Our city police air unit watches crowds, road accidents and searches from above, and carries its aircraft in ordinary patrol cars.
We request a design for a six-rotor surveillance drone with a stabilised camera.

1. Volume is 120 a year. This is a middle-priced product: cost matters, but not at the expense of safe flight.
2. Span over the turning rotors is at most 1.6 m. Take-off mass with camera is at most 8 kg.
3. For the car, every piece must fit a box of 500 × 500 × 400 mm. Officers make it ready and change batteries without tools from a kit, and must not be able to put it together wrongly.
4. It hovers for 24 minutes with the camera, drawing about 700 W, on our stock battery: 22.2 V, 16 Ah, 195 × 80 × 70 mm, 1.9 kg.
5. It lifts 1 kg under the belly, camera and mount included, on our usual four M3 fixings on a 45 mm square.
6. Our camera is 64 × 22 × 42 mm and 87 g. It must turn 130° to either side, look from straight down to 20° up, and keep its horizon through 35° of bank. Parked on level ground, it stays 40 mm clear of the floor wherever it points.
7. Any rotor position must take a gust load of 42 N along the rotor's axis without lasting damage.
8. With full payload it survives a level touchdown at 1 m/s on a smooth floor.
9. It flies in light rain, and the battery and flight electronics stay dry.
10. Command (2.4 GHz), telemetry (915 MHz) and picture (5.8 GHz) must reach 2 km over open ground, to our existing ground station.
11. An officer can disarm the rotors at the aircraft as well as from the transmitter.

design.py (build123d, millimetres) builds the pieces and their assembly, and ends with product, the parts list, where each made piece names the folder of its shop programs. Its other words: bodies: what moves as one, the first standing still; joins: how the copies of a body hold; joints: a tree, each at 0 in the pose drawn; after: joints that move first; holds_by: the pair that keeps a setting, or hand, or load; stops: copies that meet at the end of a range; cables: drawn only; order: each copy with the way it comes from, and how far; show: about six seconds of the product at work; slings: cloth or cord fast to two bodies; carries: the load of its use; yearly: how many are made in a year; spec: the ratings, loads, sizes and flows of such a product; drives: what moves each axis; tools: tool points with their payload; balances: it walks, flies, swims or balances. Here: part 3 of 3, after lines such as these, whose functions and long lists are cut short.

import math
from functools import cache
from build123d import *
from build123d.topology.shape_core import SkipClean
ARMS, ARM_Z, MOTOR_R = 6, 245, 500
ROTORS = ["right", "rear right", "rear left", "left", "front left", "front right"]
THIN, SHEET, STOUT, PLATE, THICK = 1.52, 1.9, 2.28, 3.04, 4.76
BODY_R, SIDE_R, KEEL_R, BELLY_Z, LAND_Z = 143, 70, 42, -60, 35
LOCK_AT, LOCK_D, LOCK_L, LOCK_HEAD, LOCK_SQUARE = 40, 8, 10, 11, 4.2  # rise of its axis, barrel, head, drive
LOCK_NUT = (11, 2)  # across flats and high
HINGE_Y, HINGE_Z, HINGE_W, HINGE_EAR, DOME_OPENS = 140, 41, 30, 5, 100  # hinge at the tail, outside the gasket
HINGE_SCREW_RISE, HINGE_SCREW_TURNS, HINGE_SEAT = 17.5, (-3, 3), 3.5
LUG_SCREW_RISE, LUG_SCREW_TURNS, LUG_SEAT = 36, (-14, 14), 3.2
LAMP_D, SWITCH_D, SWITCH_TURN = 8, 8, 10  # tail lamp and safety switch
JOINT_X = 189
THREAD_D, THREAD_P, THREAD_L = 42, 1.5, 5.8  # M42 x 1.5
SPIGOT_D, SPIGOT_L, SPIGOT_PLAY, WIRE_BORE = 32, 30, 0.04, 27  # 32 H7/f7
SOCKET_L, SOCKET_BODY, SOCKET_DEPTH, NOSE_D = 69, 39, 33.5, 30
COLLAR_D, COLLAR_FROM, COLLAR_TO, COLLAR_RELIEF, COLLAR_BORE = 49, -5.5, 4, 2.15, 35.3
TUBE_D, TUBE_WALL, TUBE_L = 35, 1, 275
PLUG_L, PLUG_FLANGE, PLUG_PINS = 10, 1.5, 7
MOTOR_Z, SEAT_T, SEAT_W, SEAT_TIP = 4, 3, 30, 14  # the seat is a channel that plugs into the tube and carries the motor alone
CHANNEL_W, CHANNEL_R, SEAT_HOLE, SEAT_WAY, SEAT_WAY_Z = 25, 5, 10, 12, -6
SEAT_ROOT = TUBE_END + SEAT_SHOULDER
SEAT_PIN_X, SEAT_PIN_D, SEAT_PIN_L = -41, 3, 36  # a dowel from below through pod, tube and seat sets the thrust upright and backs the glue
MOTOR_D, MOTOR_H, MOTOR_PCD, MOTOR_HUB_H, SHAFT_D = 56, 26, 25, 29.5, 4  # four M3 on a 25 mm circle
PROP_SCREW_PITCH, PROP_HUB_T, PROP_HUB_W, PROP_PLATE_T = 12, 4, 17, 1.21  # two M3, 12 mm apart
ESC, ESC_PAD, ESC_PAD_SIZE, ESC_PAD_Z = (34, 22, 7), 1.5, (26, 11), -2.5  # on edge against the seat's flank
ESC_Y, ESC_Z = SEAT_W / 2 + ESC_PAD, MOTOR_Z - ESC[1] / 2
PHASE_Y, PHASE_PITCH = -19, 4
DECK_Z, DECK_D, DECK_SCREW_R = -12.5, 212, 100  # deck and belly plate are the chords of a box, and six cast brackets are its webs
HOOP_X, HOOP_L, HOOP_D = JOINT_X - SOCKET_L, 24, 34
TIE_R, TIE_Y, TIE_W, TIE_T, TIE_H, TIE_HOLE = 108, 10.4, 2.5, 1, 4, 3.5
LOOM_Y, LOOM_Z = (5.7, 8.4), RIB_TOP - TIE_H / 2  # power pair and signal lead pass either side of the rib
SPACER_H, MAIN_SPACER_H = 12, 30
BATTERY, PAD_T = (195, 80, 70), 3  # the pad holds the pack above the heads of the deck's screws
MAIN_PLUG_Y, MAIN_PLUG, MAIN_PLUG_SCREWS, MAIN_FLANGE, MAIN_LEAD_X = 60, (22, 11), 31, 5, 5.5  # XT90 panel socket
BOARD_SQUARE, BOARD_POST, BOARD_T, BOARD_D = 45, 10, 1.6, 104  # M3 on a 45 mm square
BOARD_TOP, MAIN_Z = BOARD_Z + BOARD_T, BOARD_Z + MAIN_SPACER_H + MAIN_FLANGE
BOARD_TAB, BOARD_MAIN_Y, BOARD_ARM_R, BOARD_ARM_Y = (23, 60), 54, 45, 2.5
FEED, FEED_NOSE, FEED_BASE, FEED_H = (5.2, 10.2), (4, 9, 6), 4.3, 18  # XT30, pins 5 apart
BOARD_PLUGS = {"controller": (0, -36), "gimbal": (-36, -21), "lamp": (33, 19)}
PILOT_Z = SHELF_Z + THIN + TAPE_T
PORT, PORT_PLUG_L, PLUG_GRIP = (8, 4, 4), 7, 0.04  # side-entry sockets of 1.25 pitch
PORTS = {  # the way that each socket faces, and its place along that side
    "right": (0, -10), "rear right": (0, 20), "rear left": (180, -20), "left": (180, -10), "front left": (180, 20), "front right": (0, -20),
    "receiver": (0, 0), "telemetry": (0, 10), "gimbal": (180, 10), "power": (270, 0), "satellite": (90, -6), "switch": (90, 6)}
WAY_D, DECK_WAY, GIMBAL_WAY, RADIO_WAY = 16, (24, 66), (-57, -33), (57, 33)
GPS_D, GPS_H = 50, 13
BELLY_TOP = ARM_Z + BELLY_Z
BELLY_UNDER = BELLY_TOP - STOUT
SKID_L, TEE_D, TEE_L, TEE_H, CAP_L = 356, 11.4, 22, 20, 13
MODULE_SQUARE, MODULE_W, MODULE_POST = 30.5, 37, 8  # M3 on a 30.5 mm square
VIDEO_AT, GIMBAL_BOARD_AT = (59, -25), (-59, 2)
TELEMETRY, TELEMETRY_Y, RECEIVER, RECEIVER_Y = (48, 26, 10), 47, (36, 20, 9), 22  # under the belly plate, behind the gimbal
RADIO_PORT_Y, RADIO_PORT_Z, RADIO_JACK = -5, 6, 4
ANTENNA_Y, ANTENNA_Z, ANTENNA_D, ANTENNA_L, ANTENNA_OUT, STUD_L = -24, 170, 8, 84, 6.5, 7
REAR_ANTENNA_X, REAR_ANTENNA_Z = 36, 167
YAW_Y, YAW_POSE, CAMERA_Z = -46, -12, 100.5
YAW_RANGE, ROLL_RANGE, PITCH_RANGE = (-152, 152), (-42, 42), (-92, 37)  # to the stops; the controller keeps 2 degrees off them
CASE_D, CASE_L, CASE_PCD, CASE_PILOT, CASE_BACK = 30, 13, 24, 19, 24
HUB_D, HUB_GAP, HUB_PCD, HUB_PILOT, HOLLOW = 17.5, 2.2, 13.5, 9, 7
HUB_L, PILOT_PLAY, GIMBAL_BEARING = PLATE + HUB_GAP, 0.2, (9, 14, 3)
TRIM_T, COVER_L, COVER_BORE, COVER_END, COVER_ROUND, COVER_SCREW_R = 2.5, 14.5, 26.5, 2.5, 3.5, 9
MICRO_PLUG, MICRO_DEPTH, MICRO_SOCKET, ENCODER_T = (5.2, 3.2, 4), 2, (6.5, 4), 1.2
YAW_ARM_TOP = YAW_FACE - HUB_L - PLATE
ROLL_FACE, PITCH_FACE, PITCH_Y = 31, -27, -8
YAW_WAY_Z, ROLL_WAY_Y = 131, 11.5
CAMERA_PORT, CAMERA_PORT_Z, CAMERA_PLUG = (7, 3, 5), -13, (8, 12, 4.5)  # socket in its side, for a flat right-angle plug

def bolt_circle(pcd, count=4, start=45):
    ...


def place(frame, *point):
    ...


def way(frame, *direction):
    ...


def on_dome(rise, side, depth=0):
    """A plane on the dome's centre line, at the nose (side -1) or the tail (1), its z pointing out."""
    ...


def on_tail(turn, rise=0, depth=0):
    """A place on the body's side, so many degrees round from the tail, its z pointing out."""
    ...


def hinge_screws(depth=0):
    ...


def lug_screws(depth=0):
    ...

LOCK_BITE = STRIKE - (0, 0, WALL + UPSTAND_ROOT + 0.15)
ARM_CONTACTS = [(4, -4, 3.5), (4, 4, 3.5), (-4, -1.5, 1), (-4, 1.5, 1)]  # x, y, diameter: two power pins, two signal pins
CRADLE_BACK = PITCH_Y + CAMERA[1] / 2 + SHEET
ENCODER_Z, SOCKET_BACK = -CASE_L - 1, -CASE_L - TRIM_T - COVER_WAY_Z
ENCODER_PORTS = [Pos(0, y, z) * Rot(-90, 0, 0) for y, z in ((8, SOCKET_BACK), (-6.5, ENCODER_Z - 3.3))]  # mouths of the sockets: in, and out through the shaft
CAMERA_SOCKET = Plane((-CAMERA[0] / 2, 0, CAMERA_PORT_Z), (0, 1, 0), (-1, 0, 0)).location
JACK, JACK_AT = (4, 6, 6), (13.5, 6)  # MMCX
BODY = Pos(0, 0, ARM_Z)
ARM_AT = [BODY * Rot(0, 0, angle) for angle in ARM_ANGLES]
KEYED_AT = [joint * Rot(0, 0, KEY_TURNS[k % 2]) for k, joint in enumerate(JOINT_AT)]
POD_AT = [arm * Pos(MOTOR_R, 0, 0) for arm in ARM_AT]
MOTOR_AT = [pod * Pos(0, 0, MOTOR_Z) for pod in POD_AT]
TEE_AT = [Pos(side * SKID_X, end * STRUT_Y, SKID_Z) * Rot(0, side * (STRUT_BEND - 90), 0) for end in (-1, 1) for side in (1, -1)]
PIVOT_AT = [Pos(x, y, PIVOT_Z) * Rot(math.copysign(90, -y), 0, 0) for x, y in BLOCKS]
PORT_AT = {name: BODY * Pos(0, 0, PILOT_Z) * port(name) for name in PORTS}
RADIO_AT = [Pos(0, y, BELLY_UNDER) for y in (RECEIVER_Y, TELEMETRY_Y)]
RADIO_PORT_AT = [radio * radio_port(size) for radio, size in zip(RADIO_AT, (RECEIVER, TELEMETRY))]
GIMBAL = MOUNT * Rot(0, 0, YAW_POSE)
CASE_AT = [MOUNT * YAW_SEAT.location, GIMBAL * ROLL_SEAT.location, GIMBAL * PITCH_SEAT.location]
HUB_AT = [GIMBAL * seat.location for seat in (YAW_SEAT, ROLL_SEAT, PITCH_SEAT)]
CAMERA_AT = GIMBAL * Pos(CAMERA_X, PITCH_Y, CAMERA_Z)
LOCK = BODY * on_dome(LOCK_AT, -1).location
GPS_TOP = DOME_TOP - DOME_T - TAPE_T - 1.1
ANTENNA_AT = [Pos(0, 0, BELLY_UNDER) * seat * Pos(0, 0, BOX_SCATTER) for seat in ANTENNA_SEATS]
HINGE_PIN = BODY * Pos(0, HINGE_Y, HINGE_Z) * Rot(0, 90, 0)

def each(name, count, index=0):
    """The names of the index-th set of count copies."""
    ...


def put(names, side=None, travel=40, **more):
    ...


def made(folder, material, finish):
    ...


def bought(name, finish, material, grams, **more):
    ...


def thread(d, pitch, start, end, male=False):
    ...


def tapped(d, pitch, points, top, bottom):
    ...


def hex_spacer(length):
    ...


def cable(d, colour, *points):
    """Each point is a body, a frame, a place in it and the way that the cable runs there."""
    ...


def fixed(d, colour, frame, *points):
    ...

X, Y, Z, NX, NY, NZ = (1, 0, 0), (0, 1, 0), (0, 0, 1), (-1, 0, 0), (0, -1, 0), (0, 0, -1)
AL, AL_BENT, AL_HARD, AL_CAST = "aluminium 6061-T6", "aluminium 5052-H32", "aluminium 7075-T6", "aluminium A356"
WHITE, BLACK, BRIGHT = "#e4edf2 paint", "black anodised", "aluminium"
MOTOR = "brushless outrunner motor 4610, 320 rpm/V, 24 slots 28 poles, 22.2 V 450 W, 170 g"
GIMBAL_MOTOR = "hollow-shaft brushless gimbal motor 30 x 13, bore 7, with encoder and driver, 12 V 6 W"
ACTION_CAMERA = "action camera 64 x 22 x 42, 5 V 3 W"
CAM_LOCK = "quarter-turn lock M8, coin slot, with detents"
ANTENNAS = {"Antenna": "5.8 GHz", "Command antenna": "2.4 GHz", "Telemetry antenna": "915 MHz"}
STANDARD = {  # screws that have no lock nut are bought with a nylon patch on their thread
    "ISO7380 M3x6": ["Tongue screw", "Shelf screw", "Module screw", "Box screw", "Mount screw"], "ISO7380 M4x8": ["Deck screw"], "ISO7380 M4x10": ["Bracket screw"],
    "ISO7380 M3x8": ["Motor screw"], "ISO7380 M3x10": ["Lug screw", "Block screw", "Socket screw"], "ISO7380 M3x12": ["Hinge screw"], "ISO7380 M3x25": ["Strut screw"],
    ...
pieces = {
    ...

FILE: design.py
    "Battery pad": made("battery_pad", "foam", "black foam"),
    "Damping pad": made("damping_pad", "foam", "black foam"),
    "Receiver pad": made("receiver_pad", "foam", "black foam"),
    "Power board": made("power_board", "FR4", "green plastic"),
    "Arm socket": made("arm_socket", AL_HARD, BRIGHT) | {"threads": [thread(THREAD_D, THREAD_P, (0, 0, 0), (0, 0, -THREAD_L), True)]},
    "Arm spigot": made("arm_spigot", AL_HARD, BRIGHT),
    "Collar": made("collar", AL_HARD, "#b4bcb8 anodised aluminium") | {"threads": [thread(THREAD_D, THREAD_P, (0, 0, COLLAR_FROM), (0, 0, 0))]},
    "Root sleeve": made("root_sleeve", "ABS", WHITE),
    "Arm tube": made("arm_tube", AL, WHITE),
    "Motor pod": made("motor_pod", "PC", WHITE),
    "Controller pad": made("controller_pad", "foam", "black foam"),
    "Motor seat": made("motor_seat", AL, BLACK),
    "Propeller plate": made("propeller_plate", AL, BLACK),
    "Belly plate": made("belly_plate", AL, BLACK),
    "Belly box": made("belly_box", "ABS", "black plastic"),
    "Strut block": made("strut_block", AL, BLACK),
    "Strut": made("strut", AL_HARD, BLACK),
    "Skid": made("skid", AL_HARD, BLACK),
    "Skid tee": made("skid_tee", "PA12", "black plastic"),
    "Damper top plate": made("damper_top_plate", AL, BLACK),
    "Damper lower plate": made("damper_lower_plate", AL, BLACK),
    "Yaw spacer": made("yaw_spacer", AL, BLACK),
    "Yaw arm": made("yaw_arm", AL_BENT, BLACK),
    "Roll arm": made("roll_arm", AL_BENT, BLACK),
    "Cradle": made("cradle", AL_BENT, BLACK),
    "Camera clamp": made("camera_clamp", AL, BLACK),
    "Trim ring": made("trim_ring", AL, BRIGHT),
    "Encoder cover": made("encoder_cover", AL, BLACK),

    "Motor stator": bought(MOTOR, "blackened steel", "steel", 68, threads=tapped(3, 0.5, bolt_circle(MOTOR_PCD), 0, 6)),
    "Motor winding": bought(MOTOR, "copper", "copper", 36),
    "Motor bearing": bought(MOTOR, "steel", "steel", 3),
    "Motor bell": bought(MOTOR, "black paint", "aluminium", 34, threads=tapped(3, 0.5, [(-PROP_SCREW_PITCH / 2, 0), (PROP_SCREW_PITCH / 2, 0)], MOTOR_HUB_H, MOTOR_HUB_H - 6)),
    "Motor magnets": bought(MOTOR, "nickel", "steel", 22),
    "Motor shaft": bought(MOTOR, "steel", "steel", 4),
    "Propeller CW": bought("carbon propeller 17.5 x 5.8, clockwise", "#2b3836 plastic", "carbon fibre", 30),
    "Propeller CCW": bought("carbon propeller 17.5 x 5.8, anticlockwise", "#2b3836 plastic", "carbon fibre", 30),
    "Speed controller": bought("brushless speed controller 40 A, 6S 22.2 V, potted IP67, with leads and bullet plugs", "dark grey plastic", "FR4", 24),
    "Arm receptacle": bought("panel receptacle with keyways, 2 power contacts 30 A and 2 signal contacts, floating 0.3", "yellow plastic", "PA6", 7),
    "Arm plug": bought("panel plug with keyways, 2 power pins 30 A and 2 signal pins", "yellow plastic", "PA6", 7),
    "Battery": bought("lithium polymer battery 6S 22.2 V 16 Ah 15C, with protection board and thermistor", "#30343a plastic", "lithium polymer", 1900),
    "Battery strap": bought("hook-and-loop battery strap 20 x 400", "red fabric", "fabric", 6),
    "Lid stay": bought("lanyard of 1.5 mm braided cord, 325 between its eyes M4 and M8", "black fabric", "fabric", 2),
    "Cable tie": bought("cable tie 2.5 x 100", "black plastic", "PA6", 0.3),
    "Feed socket": bought("XT30 board socket, upright, 30 A", "yellow plastic", "PA6", 0.8),
    "Feed plug": bought("XT30 plug, 30 A", "yellow plastic", "PA6", 0.8),
    "Signal plug": bought("latching crimp plug, 1.25 pitch, 1 A", "white plastic", "PA6", 0.1),
    "Gimbal plug": bought("crimp plug, 2 x 4 ways, 1.0 pitch, 1 A", "white plastic", "PA6", 0.1),
    "Camera plug": bought("flat right-angle plug for the camera's power and video socket", "black plastic", "PVC", 1),
    "Main socket": bought("XT90 panel socket, 90 A", "yellow plastic", "PA6", 10),
    "Main plug": bought("XT90 anti-spark plug, 90 A", "yellow plastic", "PA6", 8),
    "Flight controller": bought("flight controller with gyros, accelerometers, barometer and failsafe output processor, 5 V 2.5 W", "dark grey plastic", "ABS", 38),
    "Satellite receiver": bought("satellite receiver with compass, 5 V 0.5 W", "black plastic", "ABS", 30),
    "Telemetry radio": bought("telemetry radio 915 MHz, 5 V 1 W", "black plastic", "ABS", 18),
    "Command receiver": bought("command receiver 2.4 GHz, 5 V 0.5 W", "grey plastic", "ABS", 10),
    "Video transmitter": bought("video transmitter 5.8 GHz with heat sink, 12 V 6 W", BLACK, "aluminium", 24),
    **{name: bought(f"hinged panel antenna {band}, M8 stud, with coaxial lead", "black rubber", "ABS", 8, threads=[thread(ANTENNA_D, 0.75, (0, 0, -STUD_L), (0, 0, 0), True)])
       for name, band in ANTENNAS.items()},
    "Gimbal controller": bought("three-axis gimbal controller board, 12 V 1 W", "green plastic", "FR4", 9),
    "Camera gyro": bought("gyro board for the gimbal, 5 V 0.05 W", "black plastic", "FR4", 1),
    "Gimbal motor case": bought(GIMBAL_MOTOR, "black paint", "aluminium", 12, threads=tapped(2, 0.4, bolt_circle(CASE_PCD), 0, -4) + tapped(2, 0.4, [(-COVER_SCREW_R, 0), (COVER_SCREW_R, 0)], -CASE_L - 1, -10)),
    "Gimbal motor winding": bought(GIMBAL_MOTOR, "copper", "copper", 11),
    "Gimbal motor bearing": bought(GIMBAL_MOTOR, "steel", "steel", 1.3),
    "Gimbal motor encoder": bought(GIMBAL_MOTOR, "green plastic", "FR4", 2),
    "Gimbal motor rotor": bought(GIMBAL_MOTOR, "black paint", "steel", 9, threads=tapped(2, 0.4, bolt_circle(HUB_PCD), HUB_L, 0.4)),
    "Camera": bought(ACTION_CAMERA, "#59625e plastic", "ABS", 76),
    "Camera lens": bought(ACTION_CAMERA, "black plastic", "glass", 10),
    "Camera display": bought(ACTION_CAMERA, "#27322c plastic", "glass", 1),
    "Damper ball": bought("gimbal damper ball, snap-in", "grey rubber", "silicone", 1),
    "Keeper pin": bought("anti-drop pin for gimbal dampers, 3 x 23", "black plastic", "PA6", 0.3),
    "Keeper cap": bought("snap cap for an anti-drop pin", "black plastic", "PA6", 0.1),
    "Skid cap": bought("rubber end cap for 8 mm tube", "black rubber", "rubber", 0.7),
    "Grommet": bought("rubber grommet 16 x 2.3", "black rubber", "rubber", 0.6),
    "Deck grommet": bought("rubber grommet 16 x 1.5", "black rubber", "rubber", 0.6),
    "Shaft liner": bought("slit silicone sleeve 7.2 x 6, 12 long", "white rubber", "silicone", 0.2),
    "Link grommet": bought("slit rubber grommet 7 x 3", "black rubber", "rubber", 0.1),
    "Cover grommet": bought("slit rubber grommet 7 x 2", "black rubber", "rubber", 0.1),
    "Safety switch": bought("panel push button M8, safety switch, 5 V 0.1 A", "red plastic", "PA6", 3, threads=[thread(SWITCH_D, 0.75, (0, 0, -10), (0, 0, 0), True)]),
    "Tail lamp": bought("panel LED lamp 8 mm with resistor, 12 V 0.3 W", "red plastic", "PC", 2),
    "Lock housing": bought(CAM_LOCK, "#b4bcb8 paint", "zinc", 3, threads=[thread(LOCK_D, 0.75, (0, 0, -LOCK_L), (0, 0, 0), True)]),
    "Lock nut": bought("thin panel nut M8 x 0.75, 11 across flats", "nickel", "brass", 0.9, threads=[thread(LOCK_D, 0.75, (0, 0, 0), (0, 0, LOCK_NUT[1]))]),
    "Lock core": bought(CAM_LOCK, "#b4bcb8 paint", "zinc", 3, threads=[thread(3, 0.5, (0, 0, LOCK_BITE.Z - SHEET), (0, 0, LOCK_BITE.Z + 5))]),
    "Shelf spacer": hex_spacer(SPACER_H),
    "Socket spacer": hex_spacer(MAIN_SPACER_H),
    "Stub screw": {"bought": "ISO7380 M2.5x5", "finish": WHITE},
    "Root screw": {"bought": "ISO7380 M2.5x8", "finish": WHITE},
    "Propeller screw": {"bought": "ISO4762 M3x10", "finish": "blackened steel"},
    "Cover screw": {"bought": "ISO7045 M2x20", "finish": "blackened steel"},
    **{name: {"bought": size} for size, names in STANDARD.items() for name in names},
}

PROPELLERS = [f"Propeller {'CCW' if k % 2 else 'CW'}-{k // 2 + 1}" for k in range(ARMS)]


def gimbal_motor(k):
    return [f"Gimbal motor {part}-{k + 1}" for part in ("case", "winding", "encoder")] + each("Gimbal motor bearing", 2, k)


def covered(k):
    return [*each("Gimbal plug", 2, k), f"Stop pin-{k}", f"Link grommet-{k}", f"Cover grommet-{k}", f"Trim ring-{k}", f"Encoder cover-{k}", *each("Cover screw", 2, k - 1), *each("Case screw", 4, k - 1)]


bodies = {
    "frame": ["Body shell-1"],
    **{f"{name} rotor": [f"Motor bell-{k + 1}", f"Motor magnets-{k + 1}", f"Motor shaft-{k + 1}", PROPELLERS[k], f"Propeller plate-{k + 1}", *each("Propeller screw", 2, k)] for k, name in enumerate(ROTORS)},
    "yaw link": ["Gimbal motor rotor-1", "Shaft liner-1", "Yaw spacer-1", "Yaw arm-1", *each("Yaw hub screw", 4), *gimbal_motor(1), *covered(1)],
    "roll link": ["Gimbal motor rotor-2", "Shaft liner-2", "Roll arm-1", *each("Roll hub screw", 4), *gimbal_motor(2), *covered(2)],
    "camera": ["Gimbal motor rotor-3", "Shaft liner-3", "Cradle-1", *each("Pitch hub screw", 4), "Camera clamp-1", *each("Clamp screw", 2), "Camera gyro-1", "Camera-1", "Camera plug-1", "Camera lens-1", "Camera display-1"],
    "dome": ["Dome-1", "Rim ring-1", "Hinge lug-1", *each("Lug screw", 2), *each("Lug nut", 2), "Lock housing-1", *each("Lock nut", 2), "Receiver pad-1", "Satellite receiver-1"],
    "lock": ["Lock core-1", "Lock tongue-1", "Tongue screw-1"],
}

SIGNAL_HOSTS = ["Flight controller-1"] * len(PORTS) + ["Command receiver-1", "Telemetry radio-1"]

joins = [
    ["Tail lamp-1", "Body shell-1", "glue"],
    # elastic polyurethane, which seals as well; it also fills round the heads of the block screws
    ["Rim ring-1", "Dome-1", "glue"], ["Belly plate-1", "Body shell-1", "glue"], ["Hinge lug-1", "Dome-1", "glue"], ["Hinge bracket-1", "Body shell-1", "glue"],
    # gasket, pads, radios and gyro are stuck on with adhesive tape, and peel off for service
    ["Dome gasket-1", "Body shell-1", "glue"], ["Receiver pad-1", "Dome-1", "glue"], ["Satellite receiver-1", "Receiver pad-1", "glue"],
    ["Damping pad-1", "Shelf-1", "glue"], ["Flight controller-1", "Damping pad-1", "glue"], ["Battery pad-1", "Deck-1", "glue"],
    ["Telemetry radio-1", "Belly plate-1", "glue"], ["Command receiver-1", "Belly plate-1", "glue"], ["Camera gyro-1", "Cradle-1", "glue"],
    *[[f"{piece}-{n}", f"Controller pad-{n}", "glue"] for n in range(1, ARMS + 1) for piece in ("Motor seat", "Speed controller")],
    # plugs are pushed home and pulled by hand; their sprung contacts and latches hold them
    ["Main plug-1", "Main socket-1", "press"], ["Camera plug-1", "Camera-1", "press"],
    *[[plug, host, "press"] for plug, host in zip(each("Signal plug", len(SIGNAL_HOSTS)), SIGNAL_HOSTS)],
    *[[plug, f"Gimbal motor encoder-{k + 1}", "press"] for k in range(3) for plug in each("Gimbal plug", 2, k)],
    *[join for n in range(1, ARMS + 1) for join in ([f"Feed plug-{n}", f"Feed socket-{n}", "press"], [f"Feed socket-{n}", "Power board-1", "solder"])],
    *[[grommet, "Belly plate-1", "snap"] for grommet in each("Grommet", 2)], ["Deck grommet-1", "Deck-1", "snap"],
    *[join for n, link in enumerate(("Yaw arm-1", "Roll arm-1"), 1) for join in (
        [f"Link grommet-{n}", link, "snap"], [f"Cover grommet-{n}", f"Encoder cover-{n}", "snap"], [f"Stop pin-{n}", link, "press"], [f"Keeper cap-{n}", f"Keeper pin-{n}", "snap"])],
    *[[strap, other, "tie"] for strap in each("Battery strap", 2) for other in ("Battery-1", "Deck-1")],  # closed by buckle and hook-and-loop
    *[[f"Cable tie-{n}", f"Wall bracket-{n}", "tie"] for n in range(1, ARMS + 1)],
    # standoffs clinch themselves: the sheet flows into a groove under their knurl
    *[[post, "Belly plate-1", "press"] for post in each("Board post", 6) + each("Box post", 4) + each("Module post", 8) + each("Mount post", 4)],
    ["Yaw stop-1", "Damper lower plate-1", "press"],
    *[[f"Shaft liner-{n}", f"Gimbal motor rotor-{n}", "press"] for n in (1, 2, 3)],

    *[[ball, plate, "snap"] for ball in each("Damper ball", 4) for plate in ("Damper top plate-1", "Damper lower plate-1")],
    # epoxy, cured in a jig that holds key and seat square; at the arm's root it also fills the sleeve's draft and seals the cross screws
    *[[f"{a}-{n}", f"{b}-{n}", how] for n in range(1, ARMS + 1) for a, b, how in (
        ("Arm socket", "Wall bracket", "glue"), ("Arm receptacle", "Arm socket", "glue"), ("Arm plug", "Arm spigot", "glue"), ("Key pin", "Arm spigot", "press"),
        ("Arm tube", "Arm spigot", "glue"), ("Root sleeve", "Arm tube", "glue"), ("Motor seat", "Arm tube", "glue"), ("Seat pin", "Motor seat", "press"), ("Motor pod", "Arm tube", "glue"))],
    *[[pin, f"{host}-{k + 1}", "press"] for k in range(ARMS) for pin, host in zip(each("Clocking pin", 2, k), ("Arm socket", "Arm spigot"))],
    *[[socket, "Body shell-1", "glue"] for socket in each("Arm socket", ARMS)],
    *[join for n in range(4) for join in ([f"Skid tee-{n + 1}", f"Strut-{n // 2 + 1}", "glue"], [f"Skid tee-{n + 1}", f"Skid-{n % 2 + 1}", "glue"], [f"Skid cap-{n + 1}", f"Skid-{n // 2 + 1}", "press"])],
]


def socket_steps(k):
    n, out, side = k + 1, way(ARM_AT[k], *X), Vector(way(ARM_AT[k], *Y))
    return [{"group": f"socket {n}", "steps": [put(f"Arm socket-{n}"), put(f"Clocking pin-{2 * n - 1}", way(KEYED_AT[k], *X), 12), put(f"Arm receptacle-{n}", out, 50)]},
            put(f"@socket {n}", out, 75), put(f"Stub screw-{2 * n - 1}", -side, 10), put(f"Stub screw-{2 * n}", side, 10)]


def arm_steps(k):
    n, out, side = k + 1, Vector(way(ARM_AT[k], *X)), Vector(way(ARM_AT[k], *Y))
    motor = [f"Motor {part}-{n}" for part in ("stator", "winding", "bell", "magnets", "shaft")] + each("Motor bearing", 2, k)
    return [
        {"group": f"collar {n}", "steps": [put(f"Collar-{n}"), put(f"Collar O-ring-{n}", -out, 10)]},
        {"group": f"arm {n}", "steps": [
            put(f"Arm spigot-{n}"), put([f"Key pin-{n}", f"Clocking pin-{2 * n}"], way(KEYED_AT[k], *X), 12), put(f"Joint O-ring-{n}", -out, 10), put(f"Arm plug-{n}", -out, 15),
            put(f"@collar {n}", out, 55), put(f"Arm tube-{n}", out, 45), put(f"Root sleeve-{n}", out, TUBE_L + 5), put(f"Root screw-{2 * n - 1}", -side, 12), put(f"Root screw-{2 * n}", side, 12),
            put(f"Motor seat-{n}", out, 30), put(f"Controller pad-{n}", side, 10), put(f"Motor pod-{n}", out, 70), put(f"Seat pin-{n}", NZ, 40),
            put(f"Speed controller-{n}", Z, 50), put(motor, Z, 30), put(each("Motor screw", 4, k), NZ, 40)]},
        put(f"@arm {n}", out, 50)]  # pushed home on its key; the collar is then screwed down by hand


def leg_steps(k):
    """The front bow, then the rear one."""
    tees = [put(f"Skid tee-{n + 1}", way(TEE_AT[n], *NZ), 20) for n in (2 * k, 2 * k + 1)]
    return [{"group": f"bow {k + 1}", "steps": [put(f"Strut-{k + 1}"), *tees]}, put(f"@bow {k + 1}", NZ, 20),
            put(each("Strut screw", 2, k), way(PIVOT_AT[2 * k], *Z), 30), put(each("Strut nut", 2, k), way(PIVOT_AT[2 * k], *NZ), 8)]


def gimbal_steps(k, link):
    """A gimbal motor on the link that carries it."""
    hub, back, lead = (way(CASE_AT[k], *run) for run in (Z, NZ, Y))
    steps = [put(link), put(f"Stop pin-{k}" if k else "Yaw stop-1", back, 10), put([*gimbal_motor(k), f"Gimbal motor rotor-{k + 1}"], back, 12),
             put(each("Case screw", 4, k - 1) if k else each("Yaw case screw", 4), hub, 10), put(each("Gimbal plug", 2, k), lead, 4)]
    if k:
        steps += [put(f"Link grommet-{k}", hub, 6), put(f"Trim ring-{k}", back, 12), put(f"Encoder cover-{k}", back, 12), put(each("Cover screw", 2, k - 1), back, 25),
                  put(f"Cover grommet-{k}", lead, 5)]
    return {"group": link[:-2].lower(), "steps": steps}


def plug_steps(first, mouths):
    return [put(f"Signal plug-{n}", way(mouth, *Z), 6) for n, mouth in enumerate(mouths, first)]


def bolted(name, screws):
    """Screws from outside and their nuts from inside."""
    # these screws, the lock and the safety switch are bedded in sealant, so that no rain passes the gasket by
    return [step for n, screw in enumerate(screws, 1) for step in (put(f"{name} screw-{n}", way(screw, *Z), 15), put(f"{name} nut-{n}", way(screw, *NZ), 30))]


LOCK_OUT, LOCK_IN = way(LOCK, *Z), way(LOCK, *NZ)
order = [
    put("Body shell-1"), put("Tail lamp-1", Y, 20),
    put("Safety switch-1", way(on_tail(SWITCH_TURN), *Z), 20), put("Switch nut-1", way(on_tail(SWITCH_TURN), *NZ), 30),
    put("Dome gasket-1", Z, 20), put("Hinge bracket-1", way(on_tail(0, HINGE_SCREW_RISE), *Z), 20), *bolted("Hinge", hinge_screws()),
    {"group": "belly", "steps": [
        put("Belly plate-1"), put(each("Board post", 6), NZ, 15), put(each("Box post", 4) + each("Module post", 8) + each("Mount post", 4), Z, 35),
        put(each("Grommet", 2), NZ, 10), put(each("Strut block", 4), NZ, 30), put(each("Block screw", 8), Z, 15)]}, put("@belly", NZ, 20),
    *[put(f"Wall bracket-{k + 1}", path=[way(arm, -31, 0, 0), [0, 0, 110]]) for k, arm in enumerate(ARM_AT)],
    *[step for k in range(ARMS) for step in socket_steps(k)], put(each("Bracket screw", 2 * ARMS), NZ, 15),  # plate and deck are screwed tight before the glue sets
    *leg_steps(0), *leg_steps(1), put(each("Skid", 2), NY, SKID_L), put(["Skid cap-1", "Skid cap-3"], NY, 15), put(["Skid cap-2", "Skid cap-4"], Y, 15),
    {"group": "board", "steps": [put("Power board-1"), put(each("Feed socket", ARMS), Z, 10)]},  # all soldering is done on the bench, the main socket's leads too
    put("@board", Z, 100), put(each("Shelf spacer", 4) + each("Socket spacer", 2), Z, 100), put("Main socket-1", Z, 80), put(each("Socket screw", 2), Z, 80),
    put("Shelf-1", Z, 90), put(each("Shelf screw", 4), Z, 90), put("Damping pad-1", Z, 90), put("Flight controller-1", Z, 90),
    *plug_steps(1, PORT_AT.values()), put(each("Feed plug", ARMS), Z, 80), put(each("Cable tie", ARMS), in_place="threaded"),
    {"group": "deck", "steps": [put("Deck-1"), put("Deck grommet-1", Z, 10), put("Battery pad-1", Z, 10)]}, put("@deck", Z, 80), put(each("Deck screw", ARMS), Z, 10),
    put(["Video transmitter-1", "Gimbal controller-1", "Telemetry radio-1", "Command receiver-1"], NZ, 30), put(each("Module screw", 8), NZ, 30), *plug_steps(len(PORTS) + 1, RADIO_PORT_AT),  # silicone then seals both radios' cases and plugs, and fills the two cable ways round their leads, but for a 3 mm breathing hole beside the radios' leads; each jack is sealed once its antenna lead is plugged in, before the box goes up
    gimbal_steps(0, "Damper lower plate-1"),
    {"group": "damper", "steps": [put("Damper top plate-1"), put(each("Damper ball", 4), NZ, 25), put("@damper lower plate", NZ, 35), put(each("Keeper pin", 2), NZ, 30), put(each("Keeper cap", 2), Z, 12)]},
    put("@damper", NZ, 30), put(each("Mount screw", 4), NZ, 30),
    {"group": "box", "steps": [put("Belly box-1"), *[step for n, (name, seat) in enumerate(zip(ANTENNAS, ANTENNA_AT), 1) for step in (
        put(f"{name}-1", way(seat, *Z), 12), put(f"Antenna nut-{n}", way(seat, *NZ), 12))]]}, put("@box", NZ, 35), put(each("Box screw", 4), NZ, 12),
    put("Yaw spacer-1", NZ, 10), gimbal_steps(1, "Yaw arm-1"), put("@yaw arm", NZ, 15), put(each("Yaw hub screw", 4), NZ, 15), put("Shaft liner-1", NZ, 15),
    gimbal_steps(2, "Roll arm-1"), put("@roll arm", way(GIMBAL, *NY), 15), put(each("Roll hub screw", 4), way(GIMBAL, *NY), 10), put("Shaft liner-2", way(GIMBAL, *NY), 15),
    {"group": "cradle", "steps": [put("Cradle-1"), put("Camera gyro-1", way(GIMBAL, *Y), 10)]}, put("@cradle", way(GIMBAL, *X), 15), put(each("Pitch hub screw", 4), way(GIMBAL, *X), 10),
    put("Shaft liner-3", way(GIMBAL, *X), 15),
    {"group": "camera", "steps": [put(["Camera-1", "Camera lens-1", "Camera display-1"]), put("Camera plug-1", way(GIMBAL, *NX), 8)]},  # plugged on its lead's slack, which is then drawn back
    put("@camera", way(GIMBAL, *NY), 35), put("Camera clamp-1", way(GIMBAL, *NY), 35), put(each("Clamp screw", 2), way(GIMBAL, *Y), 12),
    *[step for k in range(ARMS) for step in arm_steps(k)],
    put("Battery-1", Z, 80), put(each("Battery strap", 2), in_place="threaded"), put("Main plug-1", Z, 80),
    {"group": "lid", "steps": [
        put("Dome-1"), put("Hinge lug-1", way(on_dome(LUG_SCREW_RISE, 1).location, *Z), 15), *bolted("Lug", lug_screws()),
        put(["Lock housing-1", "Lock core-1"], LOCK_OUT, 30), put("Lock nut-1", LOCK_IN, 25), put("Lock nut-2", LOCK_IN, 25), put("Rim ring-1", NZ, 15),
        put("Lock tongue-1", LOCK_IN, 10), put("Tongue screw-1", LOCK_IN, 10), put("Receiver pad-1", NZ, 60), put("Satellite receiver-1", NZ, 60)]},
    put("@lid", turn={"at": place(LOCK, *LOCK_BITE), "axis": X, "angle": 2}, path=[[0, 7, 0], [0, 0, 70]]), put("Hinge pin-1", X, 40), put("Pin nut-1", NX, 10),
    put("Lid stay-1", in_place="tied"),  # its eyes go under their deck screw and between the lock's nuts while the dome stands open
    put(PROPELLERS, Z, 15), put(each("Propeller plate", ARMS), Z, 10), put(each("Propeller screw", 2 * ARMS), Z, 15),
]


def plugged(name):
    """Where a lead leaves its plug in the flight controller."""
    return "frame", PORT_AT[name], (0, 0, PORT_PLUG_L - PORT[2]), Z


def arm_cables(k):
    """Power pair and signal pair from their plugs to the joint and on to the controller, and three phases with the slack to unplug the motor above the pod."""
    arm, pod, back = ARM_AT[k], POD_AT[k], -ESC[0] / 2
    receptacle, plug = JOINT_X - SOCKET_DEPTH - PLUG_L, JOINT_X - SPIGOT_L + PLUG_L
    run = []
    for colour, (drop, y, _), inlet in zip(("red", "black"), ARM_CONTACTS, (5, 2)):
        side = math.copysign(1, y)
        run += [fixed(POWER_WIRE, colour, arm, ((BOARD_ARM_R, side * BOARD_ARM_Y, BOARD_TOP + FEED_H), Z), ((BOARD_ARM_R + 11, side * 4, -21.5), X), ((DECK_SCREW_R - 4, side * LOOM_Y[0], -18), X),
                      ((TIE_R, side * LOOM_Y[0], LOOM_Z), (1, 0, 0.3)), ((HOOP_X + 1, side * 5, -9), (1, 0, 0.5)), ((receptacle, y, -drop), X)),
                cable(POWER_WIRE, colour, ("frame", arm, (plug, y, -drop), X), *[("frame", pod, at, to) for at, to in (
                    ((SEAT_PIN_X - 10, side * 3.2, SEAT_WAY_Z), X), ((SEAT_ROOT, side * 3.2, SEAT_WAY_Z - 0.5), (1, 0, -0.25)), ((back + inlet, ESC_Y, -14.3), Y))])]
    side = math.copysign(1, (arm.inverse() * PORT_AT[ROTORS[k]]).position.Y)
    run += [cable(SIGNAL_WIRE, "white", plugged(ROTORS[k]), *[("frame", arm, at, to) for at, to in (
                ((BOARD_ARM_R, side * 12, -27), X), ((DECK_SCREW_R - 4, side * LOOM_Y[1], -18), X), ((TIE_R, side * LOOM_Y[1], LOOM_Z), (1, 0, 0.3)),
                ((HOOP_X + 1, side * 8, -7), (1, 0, 0.7)), ((receptacle, 0, 4), X))]),
            cable(SIGNAL_WIRE, "white", ("frame", arm, (plug, 0, 4), X), *[("frame", pod, at, to) for at, to in (
                ((SEAT_PIN_X - 80, 7, -5), X), ((SEAT_PIN_X - 10, 2.8, SEAT_WAY_Z - 3), X), ((SEAT_ROOT, 2.8, SEAT_WAY_Z - 3.5), (1, 0, -0.25)), ((back + 2, ESC_Y, -17), Y))])]
    middle, bend = ESC_Y + ESC[2] / 2, 11
    for x in (0, -PHASE_PITCH, -2 * PHASE_PITCH):
        z = x - PHASE_PITCH
        run.append(fixed(PHASE_WIRE, "black", pod, ((-back, middle, z), X), ((bend - back, middle - bend, z), NY), ((bend - back, PHASE_Y + bend, z), NY), ((-back, PHASE_Y, z), NX),
                         ((bend + x, PHASE_Y, z), NX), ((x, PHASE_Y, z + bend), Z), ((x, PHASE_Y, MOTOR_Z + 6.5), Z)))
    return run


def belly_cable(hole, lane, inside, *below):
    """From inside the body down through a grommet in the belly plate."""
    through = [("frame", BODY, (hole[0] + lane[0], hole[1] + lane[1], z), NZ) for z in (BELLY_Z + 6, BELLY_Z - STOUT)]
    return cable(LEAD, "black", *inside, *through, *below)


def in_body(*points):
    return [("frame", BODY, at, run) for at, run in points]


def in_box(*points):
    return [("frame", WORLD, at, run) for at, run in points]


def shaft_lead(k, body):
    """From a gimbal motor's outgoing plug into its hollow shaft."""
    return [(body, CASE_AT[k] * ENCODER_PORTS[1], (0, 0, MICRO_PLUG[2] - MICRO_DEPTH), Z), (body, CASE_AT[k], (0, 1.5, ENCODER_Z + 2.7), Z)]


def encoder_lead(k, body):
    """Into a gimbal motor's incoming plug."""
    return [(body, CASE_AT[k] * ENCODER_PORTS[0], (0, 0, out), NZ) for out in (7, MICRO_PLUG[2] - MICRO_DEPTH)]


def coax(k, *points):
    """From a radio's jack to its antenna, with a loop that lets the belly box down."""
    return cable(COAX, "grey", *points, ("frame", ANTENNA_AT[k], (0, 0, -STUD_L), Z))


POWER_WIRE, MAIN_WIRE, PHASE_WIRE, SIGNAL_WIRE, LEAD, GIMBAL_LEAD, COAX, FLEX = 2.8, 5.4, 3.3, 1.6, 2, 1.8, 1.1, 0.3
PLUG_TOP, VH_TOP, MODULE_SOCKET_Z, RADIO_Z = BOARD_TOP + 4, BOARD_TOP + 16.5, BELLY_TOP - MODULE_POST - BOARD_T - 2.5, BELLY_UNDER - RADIO_PORT_Z
GIMBAL_INLET, GIMBAL_OUTLET = GIMBAL_BOARD_AT[1] - MODULE_W / 2, GIMBAL_BOARD_AT[0] + MODULE_W / 2
WORLD = Location()

# Supply rails
#   22.2 V, capped at 75 A by the flight controller, 32 A in hover: battery, with its own protection > XT90 anti-spark plug (the isolator) > 10 AWG pair > shunts on the power board;
#     the motors have no fuse, which would drop the aircraft: each controller limits its own current
#   5 V, 3 A: 3 A fuse and step-down converter on the power board > flight controller, which feeds satellite receiver, radios and safety switch
#   12 V, 3 A, of which 2.4 A are drawn at most: step-down converter with 3 A fuses before and behind it > tail lamp, and a JST VH plug (10 A) and 22 AWG pair > gimbal controller > video transmitter
# Drives and sensors
#   each rotor motor draws 15 A at full thrust, 20 A in its phases: three wires with bullet plugs from its 40 A controller in the pod, which reads back-EMF; no brake, no encoder
#   each controller: a 16 AWG pair from an XT30 plug on the power board and a signal pair from the flight controller, through the plug in the arm joint
#   gimbal motors, 0.5 A each: driver and encoder on each motor's back, on 12 V and a bus from the gimbal controller, from board to board through the hollow shafts;
#     the lead has eight cores of 28 AWG, two to a pole, which share 1.8 A at most
#   camera and its gyro: 5 V from the pitch motor's board, through the pitch shaft; video returns along the lead and goes on to the transmitter
#   voltage and current sense: from the power board to the flight controller, in the 5 V lead
#   radios: command receiver, telemetry radio and video transmitter each have a coaxial lead to their own antenna outside the belly box
#   stop: the safety switch at the tail and the pilot's kill switch make the flight controller's failsafe processor cut all six signals, and each controller then stops its motor
cables = [
    *[run for k in range(ARMS) for run in arm_cables(k)],
    *[run for colour, x in (("red", MAIN_LEAD_X), ("black", -MAIN_LEAD_X)) for run in (
        fixed(MAIN_WIRE, colour, BODY, ((x, BATTERY[1] / 2, MAIN_Z + 44), Y), ((x, MAIN_PLUG_Y, MAIN_Z + 24), NZ)),
        fixed(MAIN_WIRE, colour, BODY, ((x, MAIN_PLUG_Y, MAIN_Z - 10), NZ), ((x, BOARD_MAIN_Y, BOARD_TOP), NZ)))],
    cable(LEAD, "red", plugged("power"), *in_body(((0, -38, PILOT_Z - 2), NZ), ((*BOARD_PLUGS["controller"], PLUG_TOP), NZ))),
    belly_cable(GIMBAL_WAY, (2, -2), in_body(((*BOARD_PLUGS["gimbal"], VH_TOP), Z), ((-45.5, -28, VH_TOP + 12), (-1, -0.75, 0)), ((-55, -35, VH_TOP), NZ)),
                *in_box(((-55, -25, MODULE_SOCKET_Z), Y), ((-55, GIMBAL_INLET, MODULE_SOCKET_Z), Y))),
    belly_cable(GIMBAL_WAY, (-2, 2), [plugged("gimbal"), *in_body(((-44, -16, -33), (-1, -0.5, -0.4)))],
                *in_box(((-59, -21, MODULE_SOCKET_Z), Y), ((-59, GIMBAL_INLET, MODULE_SOCKET_Z), Y))),
    *[belly_cable(RADIO_WAY, (0, lane), [plugged(name), *in_body(((42, bow, -31), (1, 0.8, -0.3)))],
                  *in_box(((50, RADIO_WAY[1] + 2 * lane, RADIO_Z - 1), (-1, lane / 6, 0))), ("frame", mouth, (0, 0, PORT_PLUG_L - PORT[2]), NZ))
      for name, lane, bow, mouth in zip(("receiver", "telemetry"), (-2, 2), (14, 19), RADIO_PORT_AT)],
    fixed(LEAD, "red", BODY, ((*BOARD_PLUGS["lamp"], PLUG_TOP), Z), ((37, 28, -38), (0.3, 1, 0)), ((34, 50, -38), (-0.4, 1, 0)), ((24, 76, -40), (-0.3, 1, 0)), ((14, 104, -36), (-0.5, 1, 0.4)),
          ((3, 116, -20), (-0.3, 0.1, 1)), ((0, 120, -4), (0, 0.8, 1)), ((0, BODY_R - 14, 0), Y)),
    cable(LEAD, "black", plugged("switch"), *in_body(((-15, 47, -34), (-0.7, 1, -0.3)), ((-23, 64, -38), (-0.1, 1, 0)), ((-22, 100, -38), Y), ((-21, 114, -24), (0, 0.1, 1)), ((-20.7, 117, -5), (0, 0.7, 1))),
          ("frame", BODY * on_tail(SWITCH_TURN), (0, 0, -15), Z)),
    cable(LEAD, "black", plugged("satellite"), *in_body(((17, 50, -29), (0.7, 1, 0)), ((*DECK_WAY, DECK_Z - 4), Z), ((*DECK_WAY, DECK_Z + 4), Z), ((44, 74, 14), (0.6, 0.8, 0.6)), ((36, 98, 30), (-1, 0.4, 0.4))),
          ("dome", BODY, (-40, 88, 43), (-0.8, -0.6, 0.4)), ("dome", BODY, (-26, 54, 74), (0.7, -1, 0.5)), ("dome", BODY, (0, GPS_D / 2, GPS_TOP - 6), NY)),
    cable(LEAD, "black", *in_box(((GIMBAL_OUTLET, 8, MODULE_SOCKET_Z), X), ((22, 8, MODULE_SOCKET_Z), X), ((VIDEO_AT[0] - 11, VIDEO_AT[1] + 8, MODULE_SOCKET_Z - 2), X))),
    coax(0, ("frame", Pos(*VIDEO_AT, MODULE_SOCKET_Z), (JACK_AT[0], JACK_AT[1] + JACK[1] / 2, -1.5), Y),
         *in_box(((72, 14, 170), Y), ((62, 24, 166), NX), ((54, 14, 163), NY), ((73, -6, 162), NY), ((73, -18, 164), (0, -1, 0.3)))),
    coax(1, ("frame", RADIO_AT[0], (-RECEIVER[0] / 2 - RADIO_JACK, RADIO_PORT_Y, -RADIO_PORT_Z), NX), *in_box(((-32, 24, 170), (0, 1, -0.6)), ((0, 40, 164), X), ((REAR_ANTENNA_X, 68, 166), Y))),
    coax(2, ("frame", RADIO_AT[1], (-TELEMETRY[0] / 2 - RADIO_JACK, RADIO_PORT_Y, -RADIO_PORT_Z), NX),
         *in_box(((-48, 30, 174), (-1, -0.3, -0.2)), ((-64, 40, 168), Y), ((-48, 52, 164), X), ((-REAR_ANTENNA_X, 68, 166), Y))),
    cable(GIMBAL_LEAD, "black", *in_box(((GIMBAL_OUTLET, -4, MODULE_SOCKET_Z), X), ((-22, -8, 175), X), ((26, -8, 177), X), ((34, -16, 178), NY), ((26, -24, 178), NX), ((7, -24, 178), NX)),
          *encoder_lead(0, "frame")),  # its loop lets the gimbal down through the hatch
    cable(GIMBAL_LEAD, "black", *shaft_lead(0, "frame"), *[("yaw link", GIMBAL, at, run) for at, run in (
        ((0, 0, YAW_ARM_TOP - PLATE), NZ), ((0, 6, YAW_ARM_TOP - PLATE - 6), Y), ((0, ROLL_FACE - PLATE - 1, YAW_WAY_Z), Y), ((0, ROLL_FACE + 8, YAW_WAY_Z), Y))], *encoder_lead(1, "yaw link")),
    cable(GIMBAL_LEAD, "black", *shaft_lead(1, "yaw link"), *[("roll link", GIMBAL, (x, y, CAMERA_Z), run) for x, y, run in (
        (0, ROLL_FACE - HUB_L - PLATE, NY), (-6, 16.7, NX), (-11, 16.7, NX), (PITCH_FACE + PLATE, ROLL_WAY_Y + 0.5, NX), (PITCH_FACE - 1, ROLL_WAY_Y + 0.5, NX), (PITCH_FACE - 15, 14, NX))],
          *encoder_lead(2, "roll link")),
    cable(GIMBAL_LEAD, "black", *shaft_lead(2, "roll link"), ("camera", HUB_AT[2], (0, 0, HUB_L), Z), ("camera", CAMERA_AT * CAMERA_SOCKET, (0, -CAMERA_PLUG[1] / 2, CAMERA_PLUG[2] / 2), Y)),
    cable(FLEX, "orange", *[("camera", GIMBAL, (x, y, CAMERA_Z + z), run) for x, y, z, run in (
        (-15, PITCH_Y + CAMERA_PLUG[0] / 2, CAMERA_PORT_Z, Y), (-15, CRADLE_BACK - 2, CAMERA_PORT_Z, Y), (-11, CRADLE_BACK + 1.2, CAMERA_PORT_Z, X), (-4, CRADLE_BACK + 1.2, -6, Z))]),
]

product = {
    "name": "Police surveillance hexacopter",
    "yearly": 120,
    "pieces": pieces,
    "bodies": bodies,
    "joins": joins,
    "joints": [
        *[{"name": name, "type": "hinge", "on": "frame", "moves": f"{name} rotor", "at": place(motor, 0, 0, MOTOR_H / 2), "axis": Z} for name, motor in zip(ROTORS, MOTOR_AT)],
        {"name": "yaw", "type": "hinge", "on": "frame", "moves": "yaw link", "at": place(CASE_AT[0], 0, 0, 0), "axis": Z, "range": [end - YAW_POSE for end in YAW_RANGE]},
        {"name": "roll", "type": "hinge", "on": "yaw link", "moves": "roll link", "at": place(CASE_AT[1], 0, 0, 0), "axis": way(GIMBAL, *Y), "range": list(ROLL_RANGE)},
        {"name": "pitch", "type": "hinge", "on": "roll link", "moves": "camera", "at": place(CASE_AT[2], 0, 0, 0), "axis": way(GIMBAL, *NX), "range": list(PITCH_RANGE)},
        {"name": "lid", "type": "hinge", "on": "frame", "moves": "dome", "at": place(HINGE_PIN, 0, 0, 0), "axis": NX, "range": [0, DOME_OPENS], "after": {"lock": 90}, "holds_by": "hand"},  # wide open it leans past centre on its stay
        {"name": "lock", "type": "hinge", "on": "dome", "moves": "lock", "at": place(LOCK, 0, 0, -7), "axis": LOCK_OUT, "range": [0, 90], "holds_by": ["Lock core-1", "Lock housing-1"]},
    ],
    "stops": [
        *[{"joint": "yaw", "at": end - YAW_POSE, "between": ["Yaw spacer-1", "Yaw stop-1"]} for end in YAW_RANGE],
        *[{"joint": "roll", "at": end, "between": ["Roll arm-1", "Stop pin-1"]} for end in ROLL_RANGE],
        *[{"joint": "pitch", "at": end, "between": ["Cradle-1", "Stop pin-2"]} for end in PITCH_RANGE],
    ],
    "slings": [["Lid stay-1", "frame", "dome"]],
    "drives": [
        *[{"joint": name, "by": [f"Motor stator-{k + 1}", f"Motor bell-{k + 1}"], "rated": 0.35, "peak": 0.6, "speed": 5000 * 6} for k, name in enumerate(ROTORS)],
        *[{"joint": name, "by": [f"Gimbal motor case-{k + 1}", f"Gimbal motor rotor-{k + 1}"], "rated": 0.05, "peak": 0.1, "speed": 360} for k, name in enumerate(("yaw", "roll", "pitch"))],
    ],
    "tools": [{"on": "Belly plate-1", "at": [0, YAW_Y, BELLY_UNDER], "payload_kg": 1}],  # the payload is whatever hangs on the four mount posts, gimbal and camera included
    "balances": True,
    "cables": cables,
    "order": order,
    "show": [
        {"move": {**{name: (1 if k % 2 else -1) * 720 * (n + 1) for k, name in enumerate(ROTORS)}, **view}, "seconds": 1.5, "steady": True}
        for n, view in enumerate(({"yaw": 70, "pitch": -35}, {"yaw": -85, "pitch": -80, "roll": 20}, {"yaw": -30, "pitch": 15, "roll": -25}, {"yaw": 0, "pitch": 0, "roll": 0}))
    ],
    "carries": [{"on": ["Belly plate-1"], "newtons": 10}],
    "spec": {"grams": 6300, "volts": 22.2, "watts": 700, "run_hours": 0.4,
             "loads": [{"on": "Motor seat-1", "newtons": 42, "way": NZ}]},  # 1.7 times full thrust, as in a gust: 13 N m at the arm's joint
}
